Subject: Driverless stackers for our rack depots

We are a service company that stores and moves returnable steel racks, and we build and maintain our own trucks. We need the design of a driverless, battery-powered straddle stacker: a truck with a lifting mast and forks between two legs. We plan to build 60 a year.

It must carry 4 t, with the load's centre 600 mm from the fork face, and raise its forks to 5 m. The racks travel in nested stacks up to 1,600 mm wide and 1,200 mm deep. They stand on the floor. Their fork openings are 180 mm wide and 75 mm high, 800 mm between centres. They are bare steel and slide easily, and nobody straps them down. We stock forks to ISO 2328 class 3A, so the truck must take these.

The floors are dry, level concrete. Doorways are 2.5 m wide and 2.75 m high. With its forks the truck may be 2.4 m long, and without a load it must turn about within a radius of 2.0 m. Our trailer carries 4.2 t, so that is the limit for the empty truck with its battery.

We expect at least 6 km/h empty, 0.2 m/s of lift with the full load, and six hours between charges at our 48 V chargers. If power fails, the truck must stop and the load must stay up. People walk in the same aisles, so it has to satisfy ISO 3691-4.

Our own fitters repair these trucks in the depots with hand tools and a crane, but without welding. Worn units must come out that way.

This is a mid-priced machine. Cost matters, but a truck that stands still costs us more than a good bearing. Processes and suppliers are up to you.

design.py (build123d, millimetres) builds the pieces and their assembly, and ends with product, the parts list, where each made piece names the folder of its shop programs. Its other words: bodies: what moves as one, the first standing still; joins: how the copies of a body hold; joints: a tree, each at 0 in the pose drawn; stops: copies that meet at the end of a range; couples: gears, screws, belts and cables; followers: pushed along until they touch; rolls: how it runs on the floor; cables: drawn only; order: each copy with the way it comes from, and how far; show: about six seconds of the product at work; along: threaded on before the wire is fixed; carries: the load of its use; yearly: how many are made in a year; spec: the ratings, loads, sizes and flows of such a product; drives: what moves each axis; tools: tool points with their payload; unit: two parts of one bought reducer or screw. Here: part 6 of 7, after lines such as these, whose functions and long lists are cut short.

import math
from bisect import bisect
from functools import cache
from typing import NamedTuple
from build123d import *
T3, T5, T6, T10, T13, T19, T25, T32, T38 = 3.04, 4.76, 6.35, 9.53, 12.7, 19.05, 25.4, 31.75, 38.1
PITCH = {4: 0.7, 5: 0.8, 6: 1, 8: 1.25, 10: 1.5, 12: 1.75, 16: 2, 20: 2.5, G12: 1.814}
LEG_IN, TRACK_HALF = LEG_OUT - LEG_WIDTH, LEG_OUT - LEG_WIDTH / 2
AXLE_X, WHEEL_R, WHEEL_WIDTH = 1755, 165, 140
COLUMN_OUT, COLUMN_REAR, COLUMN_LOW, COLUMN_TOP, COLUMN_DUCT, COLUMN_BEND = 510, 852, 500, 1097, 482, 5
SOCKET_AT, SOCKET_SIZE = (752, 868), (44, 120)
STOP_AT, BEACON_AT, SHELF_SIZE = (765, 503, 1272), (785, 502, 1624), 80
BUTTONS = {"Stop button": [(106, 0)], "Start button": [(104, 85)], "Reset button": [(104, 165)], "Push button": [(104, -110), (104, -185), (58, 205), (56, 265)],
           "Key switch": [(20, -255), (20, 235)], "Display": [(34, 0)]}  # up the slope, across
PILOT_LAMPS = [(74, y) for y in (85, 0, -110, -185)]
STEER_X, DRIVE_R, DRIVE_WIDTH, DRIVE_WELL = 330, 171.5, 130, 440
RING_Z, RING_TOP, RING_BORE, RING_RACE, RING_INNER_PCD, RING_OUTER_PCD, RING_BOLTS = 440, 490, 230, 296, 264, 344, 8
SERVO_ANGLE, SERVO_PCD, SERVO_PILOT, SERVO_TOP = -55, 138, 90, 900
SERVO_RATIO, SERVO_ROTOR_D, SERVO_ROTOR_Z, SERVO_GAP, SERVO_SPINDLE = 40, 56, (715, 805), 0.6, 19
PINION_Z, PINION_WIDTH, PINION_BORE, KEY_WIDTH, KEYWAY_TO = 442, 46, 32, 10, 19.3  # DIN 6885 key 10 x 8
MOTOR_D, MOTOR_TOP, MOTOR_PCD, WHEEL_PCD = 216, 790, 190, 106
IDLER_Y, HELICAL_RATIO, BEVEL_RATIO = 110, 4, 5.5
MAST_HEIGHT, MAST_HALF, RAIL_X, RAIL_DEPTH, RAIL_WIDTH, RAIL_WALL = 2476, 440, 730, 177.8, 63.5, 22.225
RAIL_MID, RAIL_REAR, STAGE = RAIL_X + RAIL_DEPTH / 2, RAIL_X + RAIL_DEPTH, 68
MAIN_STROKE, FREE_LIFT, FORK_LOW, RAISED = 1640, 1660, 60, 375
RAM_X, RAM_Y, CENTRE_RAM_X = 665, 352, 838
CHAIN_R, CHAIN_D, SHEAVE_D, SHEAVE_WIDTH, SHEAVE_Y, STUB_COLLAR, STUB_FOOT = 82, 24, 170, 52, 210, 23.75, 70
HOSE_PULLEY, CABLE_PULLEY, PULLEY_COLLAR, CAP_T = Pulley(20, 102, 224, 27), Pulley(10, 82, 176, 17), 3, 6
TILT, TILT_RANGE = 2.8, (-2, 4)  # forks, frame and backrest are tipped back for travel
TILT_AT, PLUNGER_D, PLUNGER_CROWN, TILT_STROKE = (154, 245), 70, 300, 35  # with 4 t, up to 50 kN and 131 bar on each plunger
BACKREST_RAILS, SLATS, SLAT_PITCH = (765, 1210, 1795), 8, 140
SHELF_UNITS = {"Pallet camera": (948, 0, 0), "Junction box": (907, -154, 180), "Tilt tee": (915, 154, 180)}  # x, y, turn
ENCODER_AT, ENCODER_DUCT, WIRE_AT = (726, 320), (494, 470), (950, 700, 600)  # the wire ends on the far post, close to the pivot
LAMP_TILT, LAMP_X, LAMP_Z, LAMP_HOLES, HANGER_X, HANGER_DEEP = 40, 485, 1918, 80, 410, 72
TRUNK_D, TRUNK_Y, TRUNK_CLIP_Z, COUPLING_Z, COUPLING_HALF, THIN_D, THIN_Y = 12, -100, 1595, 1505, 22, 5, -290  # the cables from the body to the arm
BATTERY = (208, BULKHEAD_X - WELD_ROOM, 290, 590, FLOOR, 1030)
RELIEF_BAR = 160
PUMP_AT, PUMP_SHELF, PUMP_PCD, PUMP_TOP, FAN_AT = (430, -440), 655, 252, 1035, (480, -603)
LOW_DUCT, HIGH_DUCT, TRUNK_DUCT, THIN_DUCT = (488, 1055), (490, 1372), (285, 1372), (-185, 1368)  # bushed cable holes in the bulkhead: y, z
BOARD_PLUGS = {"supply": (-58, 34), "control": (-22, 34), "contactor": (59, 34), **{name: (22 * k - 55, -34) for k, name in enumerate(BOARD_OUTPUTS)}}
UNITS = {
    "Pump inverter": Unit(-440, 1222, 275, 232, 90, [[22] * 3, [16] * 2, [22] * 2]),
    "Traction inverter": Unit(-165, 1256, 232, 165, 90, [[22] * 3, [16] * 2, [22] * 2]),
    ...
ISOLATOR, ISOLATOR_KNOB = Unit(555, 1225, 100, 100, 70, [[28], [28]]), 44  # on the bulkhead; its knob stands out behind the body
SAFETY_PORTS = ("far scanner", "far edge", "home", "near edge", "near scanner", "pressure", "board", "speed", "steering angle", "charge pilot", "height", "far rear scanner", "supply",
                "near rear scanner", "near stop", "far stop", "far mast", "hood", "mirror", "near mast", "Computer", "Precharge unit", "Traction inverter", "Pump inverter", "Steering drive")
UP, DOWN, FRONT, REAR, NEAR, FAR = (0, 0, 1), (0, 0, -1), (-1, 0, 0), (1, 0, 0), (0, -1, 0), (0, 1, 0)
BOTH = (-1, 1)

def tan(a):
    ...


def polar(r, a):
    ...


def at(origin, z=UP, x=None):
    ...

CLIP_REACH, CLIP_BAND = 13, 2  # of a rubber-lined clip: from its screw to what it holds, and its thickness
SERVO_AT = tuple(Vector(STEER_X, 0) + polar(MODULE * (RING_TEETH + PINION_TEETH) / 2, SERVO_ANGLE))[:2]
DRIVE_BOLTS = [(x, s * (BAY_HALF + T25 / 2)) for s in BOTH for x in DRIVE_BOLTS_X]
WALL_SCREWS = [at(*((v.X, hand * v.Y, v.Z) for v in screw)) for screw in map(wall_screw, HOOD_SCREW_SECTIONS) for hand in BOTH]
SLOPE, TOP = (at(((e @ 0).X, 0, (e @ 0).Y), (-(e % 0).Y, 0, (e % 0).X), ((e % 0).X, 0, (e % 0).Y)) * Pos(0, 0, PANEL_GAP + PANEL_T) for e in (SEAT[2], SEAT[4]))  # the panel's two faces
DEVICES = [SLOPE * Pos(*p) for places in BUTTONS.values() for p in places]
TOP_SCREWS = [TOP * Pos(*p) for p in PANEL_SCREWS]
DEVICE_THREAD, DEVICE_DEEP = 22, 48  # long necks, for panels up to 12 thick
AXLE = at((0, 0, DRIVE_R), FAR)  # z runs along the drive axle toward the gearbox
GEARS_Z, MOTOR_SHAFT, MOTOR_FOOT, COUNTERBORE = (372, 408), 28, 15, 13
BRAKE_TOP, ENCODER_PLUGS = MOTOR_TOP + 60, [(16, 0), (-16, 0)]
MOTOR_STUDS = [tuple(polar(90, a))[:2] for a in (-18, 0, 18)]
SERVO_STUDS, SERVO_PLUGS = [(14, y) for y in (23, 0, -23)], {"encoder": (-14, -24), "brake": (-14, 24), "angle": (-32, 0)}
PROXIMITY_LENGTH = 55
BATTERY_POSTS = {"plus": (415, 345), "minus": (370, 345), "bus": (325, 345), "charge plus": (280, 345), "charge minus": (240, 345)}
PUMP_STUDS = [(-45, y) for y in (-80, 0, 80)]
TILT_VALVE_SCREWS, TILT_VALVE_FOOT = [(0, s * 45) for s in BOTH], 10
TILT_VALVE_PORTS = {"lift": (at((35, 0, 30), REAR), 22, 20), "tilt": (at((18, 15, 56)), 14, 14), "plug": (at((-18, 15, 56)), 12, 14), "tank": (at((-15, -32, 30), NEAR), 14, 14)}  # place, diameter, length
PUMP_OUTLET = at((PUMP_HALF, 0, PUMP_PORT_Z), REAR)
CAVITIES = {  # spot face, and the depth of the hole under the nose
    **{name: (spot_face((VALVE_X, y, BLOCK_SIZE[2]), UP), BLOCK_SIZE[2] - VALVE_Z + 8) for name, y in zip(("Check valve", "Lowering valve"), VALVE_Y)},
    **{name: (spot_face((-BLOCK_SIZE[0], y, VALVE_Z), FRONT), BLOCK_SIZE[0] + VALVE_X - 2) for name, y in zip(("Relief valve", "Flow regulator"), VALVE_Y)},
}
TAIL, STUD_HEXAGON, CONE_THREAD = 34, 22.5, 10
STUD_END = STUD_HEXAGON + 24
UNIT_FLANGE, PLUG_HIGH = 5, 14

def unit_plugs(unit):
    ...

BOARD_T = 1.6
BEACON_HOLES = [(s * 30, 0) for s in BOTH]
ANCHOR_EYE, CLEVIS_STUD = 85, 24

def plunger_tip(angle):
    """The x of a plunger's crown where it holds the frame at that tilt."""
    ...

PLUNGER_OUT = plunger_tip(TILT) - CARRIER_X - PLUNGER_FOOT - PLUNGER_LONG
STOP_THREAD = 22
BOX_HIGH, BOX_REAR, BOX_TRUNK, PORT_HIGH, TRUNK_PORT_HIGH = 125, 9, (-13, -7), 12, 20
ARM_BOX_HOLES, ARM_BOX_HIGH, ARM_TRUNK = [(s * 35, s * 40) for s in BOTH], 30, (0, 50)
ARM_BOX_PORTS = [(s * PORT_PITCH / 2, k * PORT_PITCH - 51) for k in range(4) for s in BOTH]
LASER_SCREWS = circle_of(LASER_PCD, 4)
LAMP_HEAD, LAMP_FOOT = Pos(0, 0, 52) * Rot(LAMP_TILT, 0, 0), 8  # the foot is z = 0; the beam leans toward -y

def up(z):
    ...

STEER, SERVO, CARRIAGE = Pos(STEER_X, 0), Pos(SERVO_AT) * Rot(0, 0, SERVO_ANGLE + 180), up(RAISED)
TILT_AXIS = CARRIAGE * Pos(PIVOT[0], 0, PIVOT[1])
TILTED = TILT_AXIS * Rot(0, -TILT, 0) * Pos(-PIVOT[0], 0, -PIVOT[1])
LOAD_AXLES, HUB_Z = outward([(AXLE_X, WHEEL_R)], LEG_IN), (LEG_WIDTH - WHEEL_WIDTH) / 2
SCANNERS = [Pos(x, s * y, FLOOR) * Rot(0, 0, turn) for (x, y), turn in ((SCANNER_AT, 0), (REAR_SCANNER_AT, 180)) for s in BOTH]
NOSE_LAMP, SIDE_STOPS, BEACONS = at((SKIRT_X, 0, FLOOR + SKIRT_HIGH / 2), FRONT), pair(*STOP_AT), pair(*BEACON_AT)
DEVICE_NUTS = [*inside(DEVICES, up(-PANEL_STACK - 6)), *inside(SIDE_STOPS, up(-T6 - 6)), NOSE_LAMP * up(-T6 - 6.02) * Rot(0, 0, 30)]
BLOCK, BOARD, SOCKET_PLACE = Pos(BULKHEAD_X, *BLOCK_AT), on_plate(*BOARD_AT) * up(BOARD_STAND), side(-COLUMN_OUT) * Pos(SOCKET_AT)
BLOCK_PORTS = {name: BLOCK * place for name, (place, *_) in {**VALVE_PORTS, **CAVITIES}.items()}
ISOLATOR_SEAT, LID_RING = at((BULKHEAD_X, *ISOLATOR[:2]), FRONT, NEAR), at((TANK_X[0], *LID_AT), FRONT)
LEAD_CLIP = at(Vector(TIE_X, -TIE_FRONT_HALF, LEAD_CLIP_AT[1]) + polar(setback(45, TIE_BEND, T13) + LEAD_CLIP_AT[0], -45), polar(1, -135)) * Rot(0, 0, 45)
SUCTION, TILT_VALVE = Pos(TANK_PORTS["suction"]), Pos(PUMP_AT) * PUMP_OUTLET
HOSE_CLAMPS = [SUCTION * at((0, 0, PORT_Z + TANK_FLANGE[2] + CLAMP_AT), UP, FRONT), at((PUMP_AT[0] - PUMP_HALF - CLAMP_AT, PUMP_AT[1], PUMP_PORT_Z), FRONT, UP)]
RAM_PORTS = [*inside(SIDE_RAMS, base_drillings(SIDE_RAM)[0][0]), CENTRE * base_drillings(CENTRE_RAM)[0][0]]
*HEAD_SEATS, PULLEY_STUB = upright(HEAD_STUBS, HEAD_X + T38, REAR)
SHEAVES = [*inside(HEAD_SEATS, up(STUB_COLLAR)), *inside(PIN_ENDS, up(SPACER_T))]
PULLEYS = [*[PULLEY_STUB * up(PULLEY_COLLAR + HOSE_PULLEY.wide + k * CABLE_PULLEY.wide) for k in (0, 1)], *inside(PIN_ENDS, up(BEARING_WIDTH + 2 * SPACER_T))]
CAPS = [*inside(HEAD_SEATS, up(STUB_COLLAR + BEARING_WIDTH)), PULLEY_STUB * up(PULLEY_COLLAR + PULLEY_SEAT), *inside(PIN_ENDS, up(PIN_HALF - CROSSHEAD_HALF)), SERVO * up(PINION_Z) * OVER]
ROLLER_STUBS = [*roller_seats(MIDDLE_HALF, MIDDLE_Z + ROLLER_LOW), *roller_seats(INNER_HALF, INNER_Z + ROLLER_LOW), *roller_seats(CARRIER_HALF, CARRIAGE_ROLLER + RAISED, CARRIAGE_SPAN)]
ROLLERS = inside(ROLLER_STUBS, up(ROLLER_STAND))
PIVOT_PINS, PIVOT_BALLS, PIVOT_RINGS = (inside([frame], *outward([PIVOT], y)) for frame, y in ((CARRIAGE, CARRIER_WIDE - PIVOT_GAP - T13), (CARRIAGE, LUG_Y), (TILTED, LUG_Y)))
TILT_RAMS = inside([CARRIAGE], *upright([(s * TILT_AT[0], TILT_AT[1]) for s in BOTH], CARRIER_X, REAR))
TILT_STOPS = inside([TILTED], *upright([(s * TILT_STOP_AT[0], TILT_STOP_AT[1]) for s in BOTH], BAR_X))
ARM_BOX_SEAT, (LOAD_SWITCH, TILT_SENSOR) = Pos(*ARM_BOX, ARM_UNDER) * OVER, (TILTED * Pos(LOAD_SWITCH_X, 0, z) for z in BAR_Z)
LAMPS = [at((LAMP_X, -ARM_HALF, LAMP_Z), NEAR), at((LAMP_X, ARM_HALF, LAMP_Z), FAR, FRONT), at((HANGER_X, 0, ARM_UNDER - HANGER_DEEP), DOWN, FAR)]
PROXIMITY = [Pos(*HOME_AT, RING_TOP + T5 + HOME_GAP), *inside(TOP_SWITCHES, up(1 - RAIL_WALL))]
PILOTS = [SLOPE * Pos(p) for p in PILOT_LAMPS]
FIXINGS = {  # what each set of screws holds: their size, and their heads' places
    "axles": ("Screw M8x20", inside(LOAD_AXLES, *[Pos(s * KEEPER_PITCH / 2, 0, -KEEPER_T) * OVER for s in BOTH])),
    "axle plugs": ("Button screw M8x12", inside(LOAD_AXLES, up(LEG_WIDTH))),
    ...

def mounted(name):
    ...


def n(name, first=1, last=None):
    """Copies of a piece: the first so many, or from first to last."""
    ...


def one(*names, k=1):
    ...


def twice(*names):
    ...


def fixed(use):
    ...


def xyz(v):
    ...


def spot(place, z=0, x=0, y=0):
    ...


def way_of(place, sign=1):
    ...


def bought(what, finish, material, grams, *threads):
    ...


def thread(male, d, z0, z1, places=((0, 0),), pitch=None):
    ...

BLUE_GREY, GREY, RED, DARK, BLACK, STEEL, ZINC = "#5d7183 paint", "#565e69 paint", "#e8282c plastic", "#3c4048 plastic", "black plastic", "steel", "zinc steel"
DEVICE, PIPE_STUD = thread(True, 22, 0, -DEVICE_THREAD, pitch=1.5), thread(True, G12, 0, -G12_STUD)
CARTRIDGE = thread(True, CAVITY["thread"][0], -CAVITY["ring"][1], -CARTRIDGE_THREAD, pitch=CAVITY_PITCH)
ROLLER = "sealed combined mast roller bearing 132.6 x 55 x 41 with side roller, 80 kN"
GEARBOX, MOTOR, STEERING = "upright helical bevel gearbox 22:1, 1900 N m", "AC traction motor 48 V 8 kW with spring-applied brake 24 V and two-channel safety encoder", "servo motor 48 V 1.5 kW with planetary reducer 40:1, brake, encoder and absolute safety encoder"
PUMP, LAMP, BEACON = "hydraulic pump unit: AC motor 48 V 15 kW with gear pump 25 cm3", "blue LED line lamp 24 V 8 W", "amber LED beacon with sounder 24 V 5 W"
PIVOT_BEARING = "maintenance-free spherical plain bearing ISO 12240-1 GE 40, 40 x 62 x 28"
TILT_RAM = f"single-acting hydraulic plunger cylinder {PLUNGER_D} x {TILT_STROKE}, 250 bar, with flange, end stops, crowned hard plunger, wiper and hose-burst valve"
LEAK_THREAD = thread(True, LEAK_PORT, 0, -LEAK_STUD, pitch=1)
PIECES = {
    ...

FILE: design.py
    "Steering servo": bought(STEERING, "black paint", "aluminium", 11900),
    "Servo rotor": bought(STEERING, STEEL, STEEL, 2100),
    "Servo shaft": bought(STEERING, STEEL, STEEL, 1900, thread(False, 12, PINION_Z + 1, PINION_Z + 29)),
    "Proximity switch": bought("flush inductive proximity switch M12 x 1, range 4 mm, 24 V", "nickel", "brass", 30, thread(True, 12, 3, PROXIMITY_LENGTH - 12, pitch=1)),
    "Thin nut": bought("lock nut M12 x 1", "nickel", "brass", 4, thread(False, 12, 0, 4, pitch=1)),
    "Battery": bought("lithium iron phosphate battery 48 V 404 Ah with protection (BMS), thermistors, fuse, and a charge port with its own relay and 200 A fuse", "#3a3f46 paint", STEEL, 250000),
    "Suction pipe": bought("tank-top suction pipe with strainer, flange seal and a beaded tail DN 32", ZINC, STEEL, 1700),
    "Suction hose": {**bought("moulded wire-reinforced suction hose elbow 90 degrees, DN 32, oil resistant", "black rubber", "rubber NBR", 150), "flexible": True},
    "Hose clamp": bought("worm-drive hose clamp DIN 3017, 32-50 x 12", STEEL, "stainless steel", 30),
    "Return filter": bought("tank-top return filter 60 L/min with flange seal", "aluminium", "aluminium", 900),
    "Filler": bought("filler breather with basket and flange seal", BLACK, "PA6", 110),
    "Lid gasket": bought("flat gasket NBR 170 x 120 x 2", "black rubber", "rubber NBR", 28),
    "Sight glass": bought("oil sight glass G1/2 with captive seal", "aluminium", "aluminium", 20, PIPE_STUD),
    "Drain plug": bought("magnetic drain plug G1/2 with captive seal", ZINC, STEEL, 80, PIPE_STUD),
    "Pump motor": bought(PUMP, "black paint", STEEL, 68000),
    "Gear pump": bought(PUMP, "aluminium", "aluminium", 5500, [{"male": False, "d": 8, "pitch": PITCH[8], "from": spot(PUMP_OUTLET, 0, *p), "to": spot(PUMP_OUTLET, -14, *p)} for p in TILT_VALVE_SCREWS]),
    "Tilt valve": bought(f"pump-mounted priority valve 60 L/min with a leak-free proportional section, 6 L/min, relief {RELIEF_BAR} bar, two coils 24 V 20 W", "black paint", STEEL, 2900),
    "Tilt coupling": bought("bulkhead elbow coupling 8L, stud M16 x 1.5", ZINC, STEEL, 85, thread(True, 16, 0, -T19, pitch=1.5)),
    "Tilt tee": bought("tee coupling 8L with mounting foot", ZINC, STEEL, 420),
    "Tilt cylinder": bought(TILT_RAM, "black paint", STEEL, 2200),
    "Tilt plunger": bought(TILT_RAM, "chrome", STEEL, 3300),
    "Tilt stop": bought("shoulder screw ISO 7379 20 x 80, M16", "blackened steel", STEEL, 300, thread(True, 16, 0, -STOP_THREAD)),
    "Tilt sensor": bought("two-channel inclinometer, CANopen Safety, 24 V", DARK, "aluminium", 70),
    "Pivot ball": bought(PIVOT_BEARING, STEEL, STEEL, 160),
    "Pivot ring": bought(PIVOT_BEARING, STEEL, STEEL, 160),
    "Leak elbow": bought("elbow coupling for 8 mm tube, with a taper stud M10 x 1 (DIN 158), sealed in the thread", ZINC, STEEL, 30, LEAK_THREAD),
    "Breather": bought("breather filter, 3 micron, with a water-repellent membrane, an oil trap and a taper stud M10 x 1", "aluminium", "aluminium", 18, LEAK_THREAD),
    "Hose fitting": bought("stud coupling G1/2 with captive seal", ZINC, STEEL, 90, PIPE_STUD),
    "Burst valve": bought("stud coupling G1/2 with captive seal and hose-burst valve", ZINC, STEEL, 100, PIPE_STUD),
    "Pressure sensor": bought("two-channel pressure sensor G1/2 250 bar 24 V", STEEL, "stainless steel", 120, PIPE_STUD),
    "Outlet stud": bought("long stud coupling G1/2 to 15L with captive seal", ZINC, STEEL, 170, PIPE_STUD, thread(True, 22, STUD_HEXAGON + 12, STUD_END, pitch=1.5)),
    "Outlet tee": bought("branch tee 15L with swivel nut", ZINC, STEEL, 190, thread(False, 22, -CONE_THREAD, 0, pitch=1.5)),
    "Floor tee": bought("tee coupling 15L with mounting foot", ZINC, STEEL, 330),
    "Relief valve": bought(f"cartridge relief valve for cavity C-10-2, with seals, {RELIEF_BAR} bar", ZINC, STEEL, 200, CARTRIDGE),
    "Check valve": bought("cartridge check valve for cavity C-10-2, with seals", ZINC, STEEL, 110, CARTRIDGE),
    "Flow regulator": bought("pressure-compensated cartridge flow regulator for cavity C-10-2, with seals, 55 L/min", ZINC, STEEL, 160, CARTRIDGE),
    "Lowering valve": bought("proportional poppet cartridge valve for cavity C-10-2, with seals, normally shut, with manual override, coil 24 V 20 W", "black paint", STEEL, 450, CARTRIDGE),
    "Fan": bought("fan 120 x 38, 24 V 7 W, with foot and finger guards", BLACK, "PA6", 300),
    "Pump inverter": bought("AC motor controller 48 V 650 A with 425 A fuse and safe torque off", DARK, "aluminium", 6800),
    "Traction inverter": bought("AC motor controller 48 V 450 A with 250 A fuse and safe torque off", DARK, "aluminium", 4100),
    "Steering drive": bought("servo drive 48 V 100 A with safe torque off", DARK, "aluminium", 900),
    "Main contactor": bought("contactor 48 V 800 A with mirror contact, coil 24 V", BLACK, "PA6", 1300),
    "Precharge unit": bought("precharge relay with 22 ohm 100 W resistor, 48 V, coil 24 V", "aluminium", "aluminium", 300),
    "Battery isolator": bought("battery disconnect switch 48 V 800 A with lockable knob", BLACK, "PA6", 1100),
    "Valve amplifier": bought("three-channel current-controlled proportional valve amplifier 24 V 2 A with CAN", DARK, "PA6", 180),
    "Hood socket": bought("40-pole socket with keyed, latched plug, 24 V", DARK, "PA6", 200),
    "Main fuse": bought("fuse 700 A in a covered holder", BLACK, "PA6", 350),
    "Branch fuses": bought("two fuses, 80 A and 20 A, in a covered holder", BLACK, "PA6", 180),
    "Control fuses": bought("six blade fuses, 10, 4, 3, 2, 2 and 1 A, in a covered holder, 24 V", BLACK, "PA6", 220),
    "Converter": bought("isolated DC converter 48 V to 24 V 500 W with enable input and current limit", "aluminium", "aluminium", 1200),
    "Safety controller": bought("safety controller 24 V with CAN, and speed and position monitor", "#e8c020 plastic", "PC", 900),
    "Computer": bought("fanless navigation computer 24 V 40 W", "aluminium", "aluminium", 1900),
    "Radio switch": bought("Ethernet switch with Wi-Fi client 24 V 6 W", DARK, "aluminium", 400),
    "Board spacer": bought("nylon spacer 8 x 4.3 x 10", "white plastic", "PA6", 1),
    "Charging socket": bought("charging socket 48 V 200 A, two poles and pilot contacts", "#2a2c33 plastic", "PA6", 400),
    "Safety scanner": bought("safety laser scanner 24 V 4 W", "#4a4540 plastic", "PC", 350, thread(False, 6, 0, 14, [(0, -20), (0, 20)])),
    "Chain anchor": bought("leaf chain anchor bolt M20 for BL834, with pin", ZINC, STEEL, 620, thread(True, 20, 40, -92)),
    "Chain clevis": bought("leaf chain clevis M20 for BL834, with collar and pin", ZINC, STEEL, 470, thread(True, 20, 0, -CLEVIS_STUD)),
    "Mast roller": bought(ROLLER, STEEL, STEEL, 2350),
    "Roller hub": bought(ROLLER, STEEL, STEEL, 1300),
    "Roller shim": bought("pack of shim rings DIN 988 56 x 70 x 2", STEEL, STEEL, 22),
    "Circlip": {**bought("internal circlip (snap ring) of flat wire 4.5 x 2.5 for a bore of 110", "blackened steel", "spring steel", 28), "flexible": True},
    "Rod washer": bought("spherical washer with conical seat, DIN 6319 C and D, for M16", "blackened steel", STEEL, 55),
    "Ram cushion": bought("rubber ring 66 x 78.5 x 20", "black rubber", "rubber NBR", 32),
    "Side bush": bought("wrapped dry-running bush, PTFE on bronze and steel, 50.8 x 55.56 x 38.1", "bronze", STEEL, 115),
    "Centre bush": bought("wrapped dry-running bush, PTFE on bronze and steel, 69.85 x 74.61 x 38.1", "bronze", STEEL, 155),
    "Mast gland": bought("cable gland M16 x 1.5 for 10 mm cable", BLACK, "PA6", 8, thread(True, 16, 0, -8, pitch=1.5)),
    "Side seal": bought("piston seal with guide rings 69.85", "#2060b0 rubber", "rubber NBR", 33),
    "Centre seal": bought("piston seal with guide rings 101.6", "#2060b0 rubber", "rubber NBR", 48),
    "Side wiper": bought("rod wiper 50.8", "black rubber", "rubber NBR", 6),
    "Centre wiper": bought("rod wiper 69.85", "black rubber", "rubber NBR", 8),
    "Fork": bought("forged fork ISO 2328 3A 55 x 150 x 1070, with cable groove and tip pocket", "#3a3e45 paint", STEEL, 101000),
    "Fork latch": bought("sprung fork latch pin, class 3", ZINC, STEEL, 140),
    "Tip sensor": bought("flat photoelectric sensor 24 V", BLACK, "PC", 15),
    "Pallet camera": bought("3D pallet camera 24 V 8 W", DARK, "aluminium", 350),
    "Junction box": bought("junction box, five M12 ports and an M23 trunk, 24 V", DARK, "PA6", 220),
    "Arm box": bought("junction box, eight M12 ports and an M23 trunk, 24 V", DARK, "PA6", 320),
    "Load switch": bought("plunger limit switch with pad 24 V", DARK, "aluminium", 320),
    "Height encoder": bought("two-channel draw-wire encoder 5.5 m, CANopen Safety, 24 V", "aluminium", "aluminium", 1100),
    "Wire eye": bought("draw-wire end fitting M6", ZINC, STEEL, 16, thread(True, 6, 0, -12)),
    "Navigation laser": bought("navigation laser scanner 360 degrees 24 V 20 W", "#2f6fb0 paint", "aluminium", 2400, thread(False, 6, 0, 14, LASER_SCREWS)),
    "Line lamp": bought(LAMP, "#2c3138 paint", "aluminium", 550, thread(False, 6, 0, LAMP_FOOT, [(s * LAMP_HOLES / 2, 0) for s in BOTH])),
    "Lamp lens": bought(LAMP, "#1fb4ff plastic", "PC", 45),
    "Front camera": bought("obstacle camera 24 V 5 W with bracket", "#6c7078 paint", "aluminium", 600),
    "Antenna": bought("Wi-Fi antenna, stud M6", "#d8dadd plastic", "ABS", 30, thread(True, 6, 0, -8)),
    "Beacon": bought(BEACON, "#4a4038 plastic", "PC", 150, thread(False, 5, 0, 12, BEACON_HOLES)),
    "Beacon lens": bought(BEACON, "#ffa526 plastic", "PC", 70),
}


def roller_sets(stage):
    return [copy for name in ("Roller stub", "Roller shim", "Roller hub") for copy in n(name, 4 * stage + 1, 4 * stage + 4)]


CAP_BOLTS, STOP_BOLTS = fixed("caps"), fixed("top stops")
BODIES = {
    "frame": ["Base plate-1"],
    "drive unit": [*one("Gearbox case", "Slewing gear", "Traction stator", "Brake body", "Motor encoder", "Home cam"), *fixed("gear ring"), *fixed("home cam"), *fixed("motor")],
    "drive wheel": [*one("Gearbox output", "Drive rim", "Drive tyre"), *fixed("wheel")],
    "idler": ["Gearbox idler-1"],
    "rotor": one("Traction rotor", "Gearbox input", "Brake disc"),
    "pinion": [*one("Servo shaft", "Steering pinion"), "End cap-6", CAP_BOLTS[5]],
    "servo rotor": ["Servo rotor-1"],
    **{f"{name} wheel": [*one("Hub", "Load tyre", k=k), *n("Outer ring", 2 * k - 1, 2 * k)] for k, name in ((1, "near"), (2, "far"))},
    "middle mast": [*n("Moving rail", 2), *one("Middle sole", "Head plate", "Sheave plate", "Pulley stub"), *n("Head rib", 2), *roller_sets(0), *n("Sheave stub", 2), *n("Inner ring", 5, 6), *n("End cap", 3),
                    *CAP_BOLTS[:3], *n("Side rod", 2), *n("Side piston", 2), *n("Side seal", 2), *n("Stud", 2), *n("Rod washer", 2), *fixed("head plate"), *fixed("line keepers"), *STOP_BOLTS[4:8]],
    "inner mast": [*n("Moving rail", 3, 4), *one("Inner sole", "Ram seat", "Bottom tie", "Yoke", "Centre base", "Centre barrel", "Centre collar", "Centre gland", "Centre bush", "Centre wiper", "Breather"),
                   *n("Inner tie", 2), *roller_sets(1), "Mast gland-2", "Tilt coupling-2", *n("Anchor block", 2), *n("Chain anchor", 4), *n("Anchor nut", 8), "Burst valve-3", *fixed("centre foot"),
                   *fixed("anchor blocks"), "U bolt-1", *n("Nut M10", 2), *STOP_BOLTS[8:]],
    "centre ram": [*one("Centre rod", "Centre piston", "Centre seal", "Crosshead", "Crosshead pin", "Chain keeper"), *n("Spacer", 5, 8), *n("Inner ring", 7, 8), *n("End cap", 4, 5), *CAP_BOLTS[3:5], *n("Stud", 3, 4)],
    "carriage": [*twice("Roller plate", "Pivot block", "Pivot cheek", "Pivot pin", "Pivot ball", "Tilt cylinder"), *one("Carrier plate", "Carriage shelf", *SHELF_UNITS), *roller_sets(2), *n("Chain clevis", 3, 4),
                 *fixed("shelf units"), *fixed("tilt cylinders"), *fixed("pivot pins")],
    "fork frame": [*one("Fork frame", "Wire eye", "Load switch", "Tilt sensor"), *twice("Fork bar", "Fork upright", "Pivot lug", "Pivot ring", "Tilt pad", "Tilt stop", "Fork", "Fork latch", "Tip sensor", "Backrest post"),
                   *n("Backrest rail", 3), *n("Backrest slat", SLATS), *fixed("backrest"), *fixed("load switch"), *fixed("tilt sensor"), *fixed("posts"), *fixed("tilt pads")],
    **{f"plunger {k}": [f"Tilt plunger-{k}"] for k in (1, 2)},
    **{f"sheave {k}": [*one("Sheave", "Circlip", k=k), f"Outer ring-{k + 4}"] for k in range(1, 5)},
    **{f"pulley {k}": [f"Pulley-{k}"] for k in range(1, 5)},
    "hose pulley": ["Hose pulley-1"],
    **{f"roller {k}": [f"Mast roller-{k}"] for k in range(1, len(ROLLERS) + 1)},
}


def join(how, first, *others):
    return [[first, other, how] for other in others]


def leg_welds(k, hand):
    wall, column = f"{hand} leg wall-1", f"{hand} column-1"
    inner, deck, cheek, cross, plate, end = one("Inner leg wall", "Deck", "Cheek", "Cross plate", "Side plate", "Leg end", k=k)
    return [*join("weld", "Base plate-1", wall, inner, cheek, cross, plate, *one("Partition", "Side skirt", "Scanner guard", k=k)), *join("weld", "Bulkhead-1", cheek, plate, *one("Partition", "Mast post", "Top tab", k=k)),
            *join("weld", deck, wall, inner, cheek, cross, plate, f"Tab-{k + 4}"), *join("weld", cheek, cross, f"Stop shelf-{k}", *n("Column lug", 3 * k - 2, 3 * k)), *join("weld", end, wall, inner),
            *join("weld", f"Wheel arch-{k}", wall, inner), *join("weld", plate, f"Tab-{k}", f"Tab-{k + 2}"), *join("weld", column, f"Tab-{k + 6}"), *join("weld", cross, inner)]


def mast_welds(k):
    stubs = lambda stage: n("Roller stub", 4 * stage + 2 * k - 1, 4 * stage + 2 * k)
    brackets = [f"Ram bracket-{k}", f"Ram bracket-{k + 2}"]
    return [*join("weld", f"Outer rail-{k}", "Outer tie-1", *brackets, *one("Mast lug", "Beacon shelf", k=k)), *join("weld", "Outer tie-1", *brackets), *join("weld", *brackets),
            *join("weld", f"Head rib-{k}", f"Moving rail-{k}", *one("Head plate", "Sheave plate")),
            *join("weld", f"Moving rail-{k}", *one("Middle sole", "Head plate"), *stubs(0)), *join("weld", f"Moving rail-{k + 2}", *one("Inner sole", "Bottom tie"), *n("Inner tie", 2), *stubs(1)),
            *join("weld", f"Roller plate-{k}", *one("Carrier plate", "Carriage shelf"), f"Pivot block-{k}", *stubs(2)), *join("weld", *one("Pivot block", "Pivot cheek", k=k)),
            *join("weld", f"Fork upright-{k}", "Fork frame-1", *n("Fork bar", 2), f"Pivot lug-{k}"), *join("weld", f"Pivot lug-{k}", "Fork bar-2"),
            *join("weld", f"Side barrel-{k}", *one("Side base", "Side collar", k=k)),
            *join("weld", f"Backrest post-{k}", *n("Backrest rail", 3)), *join("weld", "Fork frame-1", f"Fork bar-{k}")]


JOINS = [  # the welds are MAG; each weldment is painted whole, with threads, seats and roller tracks masked
    # Where an outer rail stands against a cheek, that is bevelled and welded from outside only, so that no bead lies under the rail's foot
    *leg_welds(1, "Near"), *leg_welds(2, "Far"), *mast_welds(1), *mast_welds(2),
    *join("weld", "Base plate-1", *one("Bulkhead", "Middle skirt")), *join("weld", "Pump shelf-1", *one("Bulkhead", "Side plate")),
    *join("weld", "Sheave plate-1", "Head plate-1", "Pulley stub-1", *n("Sheave stub", 2)), *join("weld", "Crosshead-1", "Chain keeper-1"), *join("weld", "Inner sole-1", *one("Bottom tie", "Ram seat")),
    *join("weld", "Ram seat-1", "Bottom tie-1"), *join("weld", "Inner tie-1", "Yoke-1"),
    *join("weld", "Centre barrel-1", *one("Centre base", "Centre collar")), *join("weld", "Carriage shelf-1", "Carrier plate-1"),
    *[j for rail in n("Backrest rail", 3) for j in join("weld", rail, *n("Backrest slat", SLATS))],
    *join("weld", "Tank cover-1", *one("Tank shell", "Tank boss", "Leak boss", "Lid ring"), *n("Tank side", 2)), *join("weld", "Tank shell-1", *one("Drain boss", "Baffle"), *twice("Tank side", "Tank lug")),
    *join("clamp", "Suction hose-1", *n("Hose clamp", 2)),
    *join("weld", "Sensor arm-1", *one("Laser post", "Lamp hanger")), *join("weld", "Laser post-1", "Laser plate-1"),
    *join("glue", "Hood-1", *one("Control panel", "Badge", "Insert")), *join("glue", "Insert-1", "Insert boss-1"),
    *join("press", "Bulkhead-1", *n("Large bush", 6), *n("Power bush", 2)),
    *[[wall, bush, "press"] for wall, bush in zip((*n("Cross plate", 2), "Sensor arm-1"), n("Large bush", 7, 9))],
    *[[f"{rail}-{k}", f"{edge}-{k}", "snap"] for rail, edge in (("Edge rail", "Safety edge"), ("End rail", "End edge")) for k in (1, 2)],
    *[[wall, bush, "press"] for wall, bush in zip(one("Near column", "Far column"), n("Small bush", 2))],
    *[j for k in (1, 2) for j in (*join("press", f"Hub-{k}", *n("Outer ring", 2 * k - 1, 2 * k)), *join("press", f"Side gland-{k}", *one("Side bush", "Side wiper", k=k)))],
    *[[*one(*two, k=k), how] for k in (1, 2) for *two, how in (("Hub", "Load tyre", "glue"), ("Fork", "Tip sensor", "glue"), ("Ram strap", "Ram cushion", "press"), ("Pivot lug", "Pivot ring", "press"))],
    *[[f"Fork-{k}", f"Fork latch-{k}", "press"] for k in (1, 2)],  # the pin slides in the hook on a spring; lifted by hand, it lets the fork shift to another notch
    *join("press", "Centre gland-1", *one("Centre bush", "Centre wiper")), *join("press", "Crosshead-1", "Crosshead pin-1"), *join("press", "Drive plate-1", *twice("Dowel", "Diamond pin")),
    *[[f"Sheave-{k}", f"Outer ring-{k + 4}", "press"] for k in range(1, 5)], *[[f"Roller stub-{k}", f"Roller hub-{k}", "press"] for k in range(1, 13)],
]


def hinge(name, on, moves, place, **words):
    return {"name": name, "type": "hinge", "on": on, "moves": moves, "at": spot(place), "axis": way_of(place), **words}


def lift(name, on, moves, x, low, high):
    return {"name": name, "type": "slide", "on": on, "moves": moves, "at": [x, 0, 1000], "axis": list(UP), "range": [low, high]}


def thrust(bore_d):
    """Newtons at the relief valve's setting, less 3% for the seal."""
    return round(0.97 * RELIEF_BAR / 10 * math.pi * bore_d ** 2 / 4, -2)


PLUNGER_RANGE = [round(z - PLUNGER_OUT, 2) for z in (0, TILT_STROKE)]
FORKS_LEVEL, FORKS_BACK = (round(plunger_tip(a) - plunger_tip(TILT), 1) for a in (0, TILT_RANGE[1]))
JOINTS = [
    hinge("steer", "frame", "drive unit", STEER * up(RING_Z), range=[-90, 90]),
    hinge("pinion", "frame", "pinion", SERVO * up(PINION_Z)),
    hinge("servo rotor", "frame", "servo rotor", SERVO * up(SERVO_ROTOR_Z[0])),
    hinge("traction", "drive unit", "drive wheel", STEER * AXLE),
    hinge("idler", "drive unit", "idler", STEER * Pos(0, IDLER_Y, GEARS_Z[0])),
    hinge("rotor", "drive unit", "rotor", STEER * up(RING_Z)),
    *[hinge(f"{name} wheel", "frame", f"{name} wheel", at((AXLE_X, s * TRACK_HALF, WHEEL_R), FAR)) for s, name in zip(BOTH, ("near", "far"))],
    lift("main lift", "frame", "middle mast", RAIL_MID, 0, MAIN_STROKE),
    lift("inner lift", "middle mast", "inner mast", RAIL_MID, 0, MAIN_STROKE),
    lift("carriage", "inner mast", "carriage", RAIL_MID, -RAISED, FREE_LIFT - RAISED),
    lift("free lift", "inner mast", "centre ram", CENTRE_RAM_X, -RAISED / 2, (FREE_LIFT - RAISED) / 2),
    hinge("tilt", "carriage", "fork frame", TILT_AXIS * at((0, 0, 0), NEAR), range=[round(a - TILT + s * 0.1, 1) for a, s in zip(TILT_RANGE, BOTH)]),
    *[{**hinge(f"plunger {k}", "carriage", f"plunger {k}", place, range=PLUNGER_RANGE), "type": "slide"} for k, place in enumerate(TILT_RAMS, 1)],
    *[hinge(f"sheave {k}", "middle mast" if k < 3 else "centre ram", f"sheave {k}", place) for k, place in enumerate(SHEAVES, 1)],
    *[hinge(f"pulley {k}", "middle mast" if k < 3 else "centre ram", f"pulley {k}", place) for k, place in enumerate(PULLEYS, 1)],
    hinge("hose pulley", "middle mast", "hose pulley", PULLEY_STUB * up(PULLEY_COLLAR)),
    *[hinge(f"roller {k + 1}", ("middle mast", "inner mast", "carriage")[k // 4], f"roller {k + 1}", place) for k, place in enumerate(ROLLERS)],
]

# ---------------------------------------------------------------- order of assembly
def put(names, way=UP, travel=300, *then):
    """From its place outward: so far along way, then by further moves."""
    return [{"put": [names] if isinstance(names, str) else names, **({"path": [xyz(Vector(way) * travel), *map(xyz, then)]} if then else {"from": list(way), "travel": travel})}]


def start(name):
    return [{"put": [name]}]


def formed(name, how):
    return [{"put": [name], "in_place": how}]


def each(names, places, travel=200, sign=1):
    """Steps for copies that come in along their own axes; those with one direction go together."""
    ways = {}
    for name, place in zip(names, places):
        ways.setdefault(tuple(way_of(place, sign)), []).append(name)
    return [step for way, some in ways.items() for step in put(some, way, travel)]


def screw(use, some=slice(None)):
    size, places = FIXINGS[use]
    return each(fixed(use)[some], places[some], int(size.rpartition("x")[2]) + 10)


def screw_singly(use):
    return [step for k in range(len(fixed(use))) for step in screw(use, slice(k, k + 1))]


def group(name, *steps):
    return [{"group": name, "steps": [step for some in steps for step in some]}]


def both(name, travel=200, first=1, sign=1):
    """A near and a far copy, each from its own side."""
    return [*put(f"{name}-{first}", (0, -sign, 0), travel), *put(f"{name}-{first + 1}", (0, sign, 0), travel)]


def bearing(k):
    return one("Inner ring", "Outer ring", k=k)


def load_wheel(k):
    """A short dummy axle keeps shims and spacers in line until the axle pushes it out"""
    out, back = way_of(LOAD_AXLES[k - 1]), way_of(LOAD_AXLES[k - 1], -1)
    return [*group(f"wheel {k}", start(f"Hub-{k}"), formed(f"Load tyre-{k}", "poured"), put(bearing(2 * k - 1), back), put(f"Spacer tube-{k}", out), put(bearing(2 * k), out),
                   *[put(f"{name}-{j}", way, 20) for name in ("Wheel shim", "Spacer") for j, way in ((2 * k - 1, back), (2 * k, out))]),
            *put(f"@wheel {k}", DOWN, 400), *put(f"Axle-{k}", back, 220)]


def cylinder(kind, k, piston, *more):
    base, tube, ring, nut, bush, lip, head, seal, bar = one(*(f"{kind} {part}" for part in ("base", "barrel", "collar", "gland", "bush", "wiper", "piston", "seal", "rod")), k=k)
    return [*group(f"{kind} ram {k}", start(head), put(seal, DOWN, 50), put(f"Stud-{piston + 1}", UP, 30), put(bar, UP, 50)), *group(f"{kind} guide {k}", start(nut), put(bush, UP, 70), put(lip, UP, 20)),
            *group(f"{kind} cylinder {k}", start(base), put(tube, UP, 50), put(ring, UP, 50), put(f"@{kind} ram {k}", UP, 1850), put(f"@{kind} guide {k}", UP, 650),
                   put(f"Burst valve-{piston + 1}", way_of(RAM_PORTS[piston]), 30), *more)]


def side_cylinder(k):
    """With its strap and chain clevis it goes down between the brackets, and sideways into its slot."""
    inward = way_of(RAM_PORTS[k - 1])
    return [*group(f"strap {k}", start(f"Ram strap-{k}"), put(f"Ram cushion-{k}", DOWN, 30), put(f"Chain clevis-{k}", UP, 40)),
            *cylinder("Side", k, k - 1, put(f"Leak elbow-{k}", inward, 20), put(f"@strap {k}", UP, 700)), *put(f"@Side cylinder {k}", inward, 175, (0, 0, 2400))]


def column(k, hand, *more):
    """Bush and socket take their cables while the cover still stands beside the truck."""
    out = (0, BOTH[k - 1], 0)
    return [*group(f"column {k}", start(f"{hand} column-1"), put(f"Tab-{k + 6}", out, 50), put(f"Small bush-{k}", UP, 20), *more), *put(f"@column {k}", out, 70, (0, 0, 60), (400, 0, 0))]


def rollers(stage):
    first, last = 4 * stage + 1, 4 * stage + 4
    return [*[step for name in ("Roller stub", "Roller shim") for step in each(n(name, first, last), ROLLER_STUBS[first - 1:], 60)],
            *[step for k in range(first, last + 1) for step in put(one("Roller hub", "Mast roller", k=k), way_of(ROLLERS[k - 1]), 60)]]


def top_stops(stage):
    return screw("top stops", slice(4 * stage, 4 * stage + 4))


def sheave(k):
    way = way_of(SHEAVES[k - 1])
    return [*group(f"sheave {k}", start(f"Sheave-{k}"), put(bearing(k + 4), way, 60), put(f"Circlip-{k}", way, 20)), *put(f"@sheave {k}", way, 130)]


def proximity(k):
    way = way_of(PROXIMITY[k - 1])
    return [*group(f"switch {k}", start(f"Proximity switch-{k}"), put(f"Thin nut-{k}", way_of(PROXIMITY[k - 1], -1), 45)), *put(f"@switch {k}", way, 60)]


def anchors(first, last):
    return [*put(n("Anchor nut", first, last), UP, 30), *put(n("Chain anchor", first, last), UP, 110), *put(n("Anchor nut", first + 4, last + 4), DOWN, 72)]


PANEL_DEVICES = [name for kind, places in BUTTONS.items() for name in n(kind, len(places))]
ORDER = [
    *start("Base plate-1"), *put("Bulkhead-1"), *put(n("Partition", 2)), *put(n("Cheek", 2), REAR), *both("Side plate"), *put("Pump shelf-1", FRONT, 400),
    *put(n("Inner leg wall", 2)), *put(one("Near leg wall", "Far leg wall")), *put(n("Leg end", 2), REAR), *put(n("Deck", 2), UP, 1200), *put(n("Wheel arch", 2)), *screw("decks"),
    *put(n("Column lug", 3), NEAR, 50), *put(n("Column lug", 4, 6), FAR, 50), *put(n("Cross plate", 2), REAR), *put(n("Mast post", 2)), *both("Stop shelf"), *put(["Middle skirt-1", *n("Side skirt", 2), *n("Scanner guard", 2)], FRONT, 100),
    *put(n("Tab", 4), FRONT, 100), *put([*n("Top tab", 2), *n("Tab", 5, 6)], UP, 100),
    *put([*n("Large bush", 8), "Mast gland-1", "Hose clip-1"], REAR, 30), *screw("clips", slice(1)), *put(n("Power bush", 2), FRONT, 40), *screw("skirts"),
    *load_wheel(1), *load_wheel(2), *screw("axles"), *screw("axle plugs"),

    *group("valve block", start("Valve block-1"), put(n("Hose fitting", 2), NEAR, 30), put("Pressure sensor-1", FAR, 30), each(one(*CAVITIES), [BLOCK_PORTS[name] for name in CAVITIES], 50)),
    *put("@valve block", UP, 500), *screw("valve block"), *put("Tilt coupling-1", FRONT, 40), *put("Outlet stud-1", REAR, 50), *put("Outlet tee-1", REAR, 30), *put("Floor tee-1", UP, 30), *put(fixed("floor tee"), UP, 80, (400, 0, 0)),
    *group("tank", start("Tank shell-1"), put(["Baffle-1", *n("Tank side", 2)], UP, 400), put("Tank cover-1", UP, 400), put(one("Tank boss", "Leak boss"), UP, 30), put(n("Tank lug", 2), REAR, 30), put("Lid ring-1", FRONT, 30),
           put("Drain boss-1", DOWN, 30), put(n("Leak elbow", 3, 5), UP, 20)),
    *put("@tank", UP, 80, (-650, 0, 0)), *screw("tank"), *screw("tank lugs"),
    *group("pump", put(one("Pump motor", "Gear pump")), put("Tilt valve-1", REAR, 30), screw("tilt valve")), *put("@pump", UP, 22, (-700, 0, 0)), *screw("pump"),
    *group("controls", start("Controller plate-1"), put(one(*UNITS), FRONT, 50), screw("units"), put(n("Board spacer", 4), FRONT, 20), put("Relay board-1", FRONT, 20), screw("board")),
    *put("@controls", FRONT, 42, (0, 0, 650)), *screw("controller plate"), *put("Battery isolator-1", FRONT, 70), *screw("isolator"), *put("Fan-1", UP, 100), *screw("fan"),
    *put("Battery-1", UP, 90, (-700, 0, 0)), *screw("battery feet"), *screw("battery ears"), *column(1, "Near", put("Charging socket-1", NEAR, 60), screw("socket")), *column(2, "Far"), *screw("columns"),
    *put(one("Suction pipe", "Return filter", "Filler"), UP, 400), *screw("tank flanges"), *each(n("Hose clamp", 2), HOSE_CLAMPS, 40), *formed("Suction hose-1", "threaded"),  # the clamps wait open on the tails
    *put("Lid gasket-1", FRONT, 30), *put("Cleaning lid-1", FRONT, 30), *screw("lid"),
    *put("Sight glass-1", FRONT, 30), *put("Drain plug-1", DOWN, 50),

    *group("drive wheel", put(one("Drive rim", "Drive tyre"))), *group("drive plate", start("Drive plate-1"), put(one("Dowel", "Diamond pin"), DOWN, 30), put(one("Dowel", "Diamond pin", k=2), UP, 30)),
    *group("servo", put(one("Steering servo", "Servo rotor", "Servo shaft")), put("Steering pinion-1", DOWN, 60), put("End cap-6", DOWN, 20), screw("caps", slice(5, 6))),
    *group("drive unit", put(one("Gearbox case", "Gearbox input", "Gearbox idler", "Gearbox output")), put("@drive wheel", NEAR, 250), screw("wheel"), put(one("Slewing ring", "Slewing gear"), UP, 100), screw("gear ring"),
           put("Home cam-1", UP, 30), screw("home cam"), put(one("Traction stator", "Traction rotor", "Brake body", "Brake disc", "Motor encoder"), UP, 150), screw("motor"),
           put("@drive plate", UP, 450), screw("slewing ring"), proximity(1), put("@servo", UP, 150), screw("servo")),
    *put("@drive unit", UP, 10, (-38, 0, 0), (0, 0, 60), (-45, 0, 0), (0, 0, 115), (-650, 0, 0)),
    *[step for s in BOTH for step in put([name for name, (_, y) in zip(fixed("drive plate"), DRIVE_BOLTS) if s * y > 0], UP, 75, (0, s * 12, 0), (-700, 0, 0))],

    *cylinder("Centre", 1, 2, put("Breather-1", FRONT, 20), put("Stud-4", UP, 40)),
    *group("crosshead", start("Crosshead-1"), put("Chain keeper-1", UP, 30), put("Crosshead pin-1", NEAR, 230), put("Spacer-5", NEAR, 90), put("Spacer-7", FAR, 90), sheave(3), sheave(4),
           put("Spacer-6", NEAR, 40), put("Spacer-8", FAR, 40), both("Pulley", 30, 3), each(n("End cap", 4, 5), CAPS[3:], 20), screw("caps", slice(3, 5))),
    *group("fork frame", start("Fork frame-1"), *[put(n(name, 2), way_of(TILT_STOPS[0]), 50) for name in ("Fork bar", "Fork upright", "Pivot lug", "Tilt pad")], screw("tilt pads"),
           *[put(one("Pivot ball", "Pivot ring", k=k), way_of(place), 40) for k, place in enumerate(PIVOT_RINGS, 1)],
           put("Load switch-1", way_of(TILTED, -1), 80), screw("load switch"), put("Tilt sensor-1", way_of(TILTED, -1), 30), screw("tilt sensor")),
    *group("carriage", start("Carrier plate-1"), put("Carriage shelf-1", UP, 50), both("Roller plate", 50), both("Pivot block", 50, sign=-1), both("Pivot cheek", 50, sign=-1), rollers(2), put(n("Chain clevis", 3, 4), UP, 40),
           *[put(one("Tilt cylinder", "Tilt plunger", k=k), FRONT, 150) for k in (1, 2)], screw("tilt cylinders"), put(one(*SHELF_UNITS), REAR, 100), screw("shelf units"),
           put("@fork frame", REAR, 200), each(n("Pivot pin", 2), PIVOT_PINS, 80, -1), screw("pivot pins"), each(n("Tilt stop", 2), TILT_STOPS, 120)),
    *group("inner mast", start("Inner sole-1"), put("Ram seat-1", UP, 50), put(n("Moving rail", 3, 4), UP, 100), put(["Bottom tie-1", *n("Inner tie", 2)], FRONT, 50), put("Yoke-1", REAR, 200), rollers(1),
           anchors(3, 4), put("Tilt coupling-2", REAR, 40), put("@Centre cylinder 1", REAR, 300), screw("centre foot"), put("U bolt-1", REAR, 250), put(n("Nut M10", 2), FRONT, 20),
           put("@carriage", UP, 2100), top_stops(2), put("@crosshead", UP, 1200)),  # the centre rod is turned to screw it into the crosshead
    *group("middle mast", start("Middle sole-1"), put(n("Moving rail", 2), UP, 50), put("Head plate-1", FRONT, 150), put(n("Head rib", 2), DOWN, 50), put("Sheave plate-1", FRONT, 50),
           put([*n("Sheave stub", 2), "Pulley stub-1"], REAR, 60), rollers(0), sheave(1), sheave(2), put("Hose pulley-1", REAR, 80), put("Pulley-1", REAR, 60), put("Pulley-2", REAR, 60), put(n("End cap", 3), REAR, 20),
           screw("caps", slice(3)), screw("line keepers"), put("@inner mast", UP, 2400), top_stops(1), put([*n("Anchor block", 2), "Mast gland-2"], FRONT, 100), screw("anchor blocks"), anchors(1, 2)),
    *group("outer mast", start("Outer tie-1"), put(n("Ram bracket", 2), REAR, 350), put(n("Ram bracket", 3, 4), UP, 100), put(n("Outer rail", 2), REAR, 200), screw("tie"), both("Mast lug", 50), both("Beacon shelf", 50)),
    *put("@outer mast", UP, 1500), *put(n("Mast shim", 2), REAR, 160), *put(n("Lug shim", 2), UP, 30, (-70, 0, 0)), *each(n("Mast washer", 8), FIXINGS["mast"][1], 20), *screw("mast"), *screw("lugs"),
    *side_cylinder(1), *side_cylinder(2), *screw("side feet"), *screw("straps"), *put(n("Rod washer", 2), UP, 20), *put("@middle mast", UP, 2400), *top_stops(0), *screw("head plate"), *proximity(2), *proximity(3),

    *[step for k, s in zip((1, 2), BOTH) for step in (*group(f"fork {k}", start(f"Fork-{k}"), put(f"Tip sensor-{k}", NEAR, 40)), *put(f"@fork {k}", (0, s, 0), 400))], *put(n("Fork latch", 2), way_of(TILTED), 70),
    *group("backrest", start("Backrest post-1"), put(n("Backrest rail", 3), FAR, 50), put("Backrest post-2", FAR, 50), put(n("Backrest slat", SLATS), FRONT, 50)), *put("@backrest", REAR, 400), *screw("backrest"), *screw("posts"),
    *put("Wire eye-1", FAR, 20), *put("Height encoder-1", REAR, 50), *screw("encoder"),

    *group("sensor arm", start("Sensor arm-1"), put("Lamp hanger-1", DOWN, 100), put("Laser post-1", UP, 50), put("Laser plate-1", UP, 50), put("Large bush-9", DOWN, 30), put("Navigation laser-1", UP, 50), screw_singly("laser"),
           *[put(one("Line lamp", "Lamp lens", k=k), way_of(place), 50) for k, place in enumerate(LAMPS, 1)], screw("lamps"), put("Arm box-1", DOWN, 50), screw("arm box"), put("Antenna-1", UP, 20)),
    *put("@sensor arm", FRONT, 100), *screw("arm"), *put("Front camera-1", DOWN, 50), *screw("camera"), *[step for k in (1, 2) for step in put(one("Beacon", "Beacon lens", k=k), UP, 30)], *screw("beacons"),
    *[step for k in (1, 2) for step in (*put(f"Side stop-{k}", UP, 60), *put(f"Device nut-{len(DEVICES) + k}", DOWN, 50))], *put("Nose lamp-1", FRONT, 60), *put(f"Device nut-{len(DEVICE_NUTS)}", REAR, 50, (0, 0, 100)),
    *put(n("Safety scanner", 2), FRONT, 100), *put(n("Safety scanner", 3, 4), REAR, 100), *screw("scanners"),
    *put("Edge rail-1", (-0.6, -0.8, 0), 100), *put("Edge rail-2", (-0.6, 0.8, 0), 100), *put(n("End rail", 2), REAR, 30), *screw("edges"),
    *put("Safety edge-1", (-0.6, -0.8, 0), 100), *put("Safety edge-2", (-0.6, 0.8, 0), 100), *put(n("End edge", 2), REAR, 30),
    *group("hood", start("Hood-1"), put("Control panel-1", way_of(SLOPE), 100), put(one("Badge", "Insert"), FRONT, 100), put("Insert boss-1", FRONT, 100),
           each([*PANEL_DEVICES, *n("Pilot lamp", len(PILOT_LAMPS))], DEVICES + PILOTS, 70), each(n("Device nut", len(DEVICES)), DEVICES, 50, -1), each(n("Thin nut", 4, 7), PILOTS, 30, -1),
           each([*n("Short sleeve", 4), *n("Long sleeve", 2)], WALL_SCREWS + TOP_SCREWS, 20)),
    *put("@hood", UP, 85, (-700, 0, 0)), *screw("hood sides"), *screw("hood top"), *put("Near brace cover-1", UP, 100), *put("Far brace cover-1", UP, 100), *screw("brace covers"),
    *put(one("Cable clip", "Cable coupling"), FRONT, 30), *put("Lead clip-1", way_of(LEAD_CLIP), 30), *screw("clips", slice(1, 3)),
]


# ---------------------------------------------------------------- cables, hoses and chains
def run(d, finish, marks):
    return {"d": d, "finish": finish, "through": [[body, xyz(p), xyz(way)] for body, p, way in marks]}


def course(d, *corners, r=None):
    """Straights with a bend of radius r, or 3.6 diameters, at each corner. A body's name among the corners carries those that follow."""
    body, points, r = "frame", [], r or 3.6 * d
    for corner in corners:
        if isinstance(corner, str):
            body = corner
        else:
            points.append((body, Vector(corner)))
    ways = [(b - a).normalized() for (_, a), (_, b) in zip(points, points[1:])]
    marks = [(*points[0], ways[0])]
    for (body, p), u, w in zip(points[1:], ways, ways[1:]):
        half = u.get_angle(w) / 2
        middle = [(body, p + (w - u).normalized() * r * (1 / polar(1, half).X - 1), (u + w).normalized())] if half > 20 else []
        marks += [(body, p - u * r * tan(half), u), *middle, (body, p + w * r * tan(half), w)] if half > 1 else [(body, p, w)]
    return [*marks, (*points[-1], ways[-1])]


def lead(d, *corners, finish="black rubber"):
    return run(d, finish, course(d, *corners))


def wrap(body, centre, r, across):
    """Up one side of a wheel, over it and down the other."""
    a, z = Vector(across), Vector(UP)
    return [(body, Vector(centre) - a * polar(r, k).X + z * polar(r, k).Y, z * polar(1, k).X + a * polar(1, k).Y) for k in range(0, 181, 20)]


def chain(body, centre, across, fast, moving):
    marks = wrap(body, centre, CHAIN_R, across)
    return run(CHAIN_D, "blackened steel", [(fast[0], spot(fast[1], ANCHOR_EYE), UP), *marks, (moving[0], spot(moving[1], ANCHOR_EYE), DOWN)])


def plug(name, k, x):
    """The corner at x in front of a unit's plug, and the plug."""
    unit, seat = (UNITS[name], mounted(name)) if name in UNITS else (ISOLATOR, ISOLATOR_SEAT)
    tip = spot(seat, unit.d + PLUG_HIGH, *unit_plugs(unit)[k][1:])
    return [(x, *tip[1:]), tip]


def safe(port, x):
    return plug("Safety controller", SAFETY_PORTS.index(port), x)


def terminal(name, x):
    tip = spot(BOARD, BOARD_T + 12, *BOARD_PLUGS[name])
    return [(x, *tip[1:]), tip]


def link(d, a, b, *between, **words):
    """From plug to plug: across and then up or down, where there is room for that bend."""
    (x, y, z), (_, to_y, to_z) = a[0], b[0]
    square = [(x, to_y, z)] if min(abs(to_y - y), abs(to_z - z)) > 8 * d and x == b[0][0] and a[0][1:] == tuple(a[1][1:]) else []
    return lead(d, *a[::-1], *(between or square), *b, **words)


def stud(point, z0, z1):
    """The corner at z1 over an upright stud, and the stud."""
    return [(*point, z1), (*point, z0)]


def behind(place, z, by, x=0, y=0):
    return [spot(place, z + by, x, y), spot(place, z, x, y)]


def on_servo(point):
    return behind(Pos(SERVO_AT), SERVO_TOP + 16, 44, *point)


def turning(d, a, point, z, *between):
    """From a plug to the steered motor, with a free bight between."""
    foot, last = Vector(STEER_X + point[0], point[1], z), Vector(between[-1] if between else a[0])
    bight = Vector(STEER_X - 60 + 4 * d, last.Y / 2, (last.Z + z) / 2 + 60)
    return run(d, ORANGE if d > 8 else "black rubber", [*course(d, *a[::-1], *between), ("frame", bight, DOWN), ("drive unit", foot + (0, 0, 20), DOWN), ("drive unit", foot, DOWN)])


ORANGE, POSTS, SOCKET_TOP = "#e8701a rubber", BATTERY[5] + 22, SOCKET_AT[1] + SOCKET_SIZE[1] / 2 - 0.5
PUMP_END = [(PUMP_AT[0] + x, PUMP_AT[1] + y) for x, y in PUMP_STUDS[::-1]]
MINUS_X = BATTERY_POSTS["minus"][0]
POWER = [  # single cores: diameter 27 is 240 mm2, 20 is 120, 16 is 70, 14 is 50, 11 is 25, 10 is 16, 8 is 10 and 5 is 2.5
    link(27, stud(BATTERY_POSTS["plus"], POSTS, ISOLATOR.z - ISOLATOR.h / 4), plug("Battery isolator", 0, BATTERY_POSTS["plus"][0]), finish=ORANGE),
    link(27, plug("Battery isolator", 1, 415), plug("Main fuse", 0, 415), finish=ORANGE),
    link(27, plug("Main fuse", 1, 400), plug("Main contactor", 2, 400), finish=ORANGE),
    link(16, plug("Main contactor", 3, 426), plug("Traction inverter", 5, 426), finish=ORANGE),
    link(20, plug("Main contactor", 3, 402), plug("Pump inverter", 5, 402), (402, -170, 1270), finish=ORANGE),
    link(16, stud(BATTERY_POSTS["minus"], POSTS, 1250), plug("Traction inverter", 6, MINUS_X), (MINUS_X, -60, 1250)),
    link(20, stud(BATTERY_POSTS["minus"], POSTS, 1225), plug("Pump inverter", 6, MINUS_X), (MINUS_X, -330, 1225)),
    *[turning(16, plug("Traction inverter", k, 440), point, MOTOR_TOP + 24) for k, point in enumerate(MOTOR_STUDS[::-1])],
    *[link(20, plug("Pump inverter", k, point[0]), stud(point, PUMP_TOP + 24, PUMP_TOP + 30), finish=ORANGE) for k, point in enumerate(PUMP_END)],
    link(11, plug("Main contactor", 3, 455), plug("Branch fuses", 1, 455), finish=ORANGE),
    link(11, plug("Branch fuses", 3, 475), plug("Steering drive", 6, 475), finish=ORANGE),
    link(11, plug("Traction inverter", 6, 425), plug("Steering drive", 7, 425), (425, -280, 1270), (425, -280, 1160)),
    *[link(10, plug("Steering drive", k, SERVO_AT[0] + point[0]), on_servo(point), finish=ORANGE) for k, point in enumerate(SERVO_STUDS, 1)],
    link(8, plug("Main contactor", 2, 470), plug("Branch fuses", 0, 470), finish=ORANGE),
    link(5, plug("Branch fuses", 2, 482), plug("Precharge unit", 1, 482), finish=ORANGE),
    link(5, plug("Precharge unit", 2, 478), plug("Main contactor", 3, 478), (478, 54, 1345), finish=ORANGE),
    link(8, plug("Branch fuses", 2, 495), plug("Converter", 3, 495), finish=ORANGE),
    link(8, plug("Traction inverter", 6, 392), plug("Converter", 2, 392), (392, -190, 1272), (392, 110, 1272)),
    *[lead(14, (SOCKET_AT[0] + 10 * s, -LOW_DUCT[0], SOCKET_TOP), (SOCKET_AT[0] + 10 * s, -LOW_DUCT[0], LOW_DUCT[1] + 7 * s), (x, -LOW_DUCT[0], LOW_DUCT[1] + 7 * s),
           (x, -330, LOW_DUCT[1] + 7 * s), (BATTERY_POSTS[post][0], -230, 1125), *stud(BATTERY_POSTS[post], POSTS, 1125), finish=colour)
      for s, x, post, colour in ((-1, 520, "charge plus", ORANGE), (1, 500, "charge minus", "black rubber"))],
]
HANDS = ((-1, "near"), (1, "far"))


def from_nose(d, s, x, port, *first):
    """Up the front of a side bay to the safety controller."""
    return lead(d, *first, (x, s * 287, 720), (x + 70, s * 240, 960), *safe(port, x + 260))


def through_duct(d, s, dy, duct, end, x, *outside):
    """From the mast side through the bulkhead, and across to a plug."""
    y, z, level = s * (duct[0] + dy), duct[1], duct[1] + (70 if duct == LOW_DUCT else -16)
    return lead(d, *outside, (x, y, z), (end[0][0] + 70, y, z), (end[0][0], s * 330, level), (end[0][0], end[0][1] + s * 60, level), *end)


def beside_mast(k):
    (s, hand), x, (y, z) = HANDS[k], 455 + 8 * k, ENCODER_DUCT
    return [through_duct(5, s, -4, HIGH_DUCT, terminal(f"{hand} beacon", x), 700, spot(BEACONS[k]), spot(BEACONS[k], -60), (700, s * (HIGH_DUCT[0] - 4), 1440)),
            through_duct(5, s, 4, HIGH_DUCT, safe(f"{hand} mast", x - 20), 810, *behind(PROXIMITY[k + 1], PROXIMITY_LENGTH, 20)[::-1], spot(PROXIMITY[k + 1], 75, 0, s * 40), (880, s * (MAST_HALF + 6), 2280), (880, s * (MAST_HALF + 6), 1470),
                         (880, s * (MAST_HALF + 38), 1410)),
            through_duct(5, s, 11, LOW_DUCT, safe(f"{hand} stop", 478), 690, *behind(SIDE_STOPS[k], -DEVICE_DEEP, -30)[::-1], (STOP_AT[0], s * COLUMN_DUCT, 1130), (STOP_AT[0], s * COLUMN_DUCT, 1072)),
            through_duct(6, s, -11, LOW_DUCT, safe(f"{hand} rear scanner", 462), 670, *behind(SCANNERS[k + 2] * at((0, 0, 13), REAR), 48, 25)[::-1], (912, s * 640, 150), (912, s * 620, 400), (932, s * 570, z - 4),
                         (932, s * y, z - 4), (800, s * y, z - 4), (670, s * (LOW_DUCT[0] - 11), z - 4))]


HOOD_LOOP = [(325, 310, 1205), (260, 410, 1140), (185, 420, 1060), (185, 420, 700), (185, 470, 700), (185, 470, 1130)]  # long enough to set the hood aside before its plug is drawn


def panel_lead(place, deep):
    """Into the loom behind the panel, which ends in the hood's one plug."""
    return link(3, behind(place, -deep, -14), plug("Hood socket", 3, 330), (325, place.position.Y, 1205), *HOOD_LOOP)


def arm_port(k, z):
    tip = spot(ARM_BOX_SEAT, ARM_BOX_HIGH + PORT_HIGH, *ARM_BOX_PORTS[k])
    return stud(tip[:2], tip[2], z)


def thin_cable(first, last, s, inside_hood, *up_the_tie):
    """Out through the bulkhead, round the hood's rear edge, and up the tie."""
    y, z = THIN_DUCT[0] + 3 * s, THIN_DUCT[1]
    return link(THIN_D, first, last, *inside_hood, (inside_hood[-1][0], y, z), (642, y, z), (642, y, 1434 + 4 * s), *up_the_tie)


def in_clip(y):
    return spot(LEAD_CLIP, THIN_D / 2 + CLIP_BAND, -THIN_D / 2 - CLIP_REACH, y)


def valve_port(name, by):
    place, _, long = TILT_VALVE_PORTS[name]
    return behind(TILT_VALVE * place, long, by)


SIGNALS = [
    turning(6, plug("Traction inverter", 4, 440), ENCODER_PLUGS[0], BRAKE_TOP + 48),
    turning(6, safe("speed", 440), ENCODER_PLUGS[1], BRAKE_TOP + 48, (440, -15, 1140), (390, -15, 1140)),
    turning(6, terminal("brake", 500), (50, 20), BRAKE_TOP + 14, (420, 150, 1130), (370, 150, 1130)),
    *[link(d, plug("Steering drive", k, SERVO_AT[0] + SERVO_PLUGS[name][0]), on_servo(SERVO_PLUGS[name])) for d, k, name in ((5, 0, "brake"), (7, 4, "encoder"))],
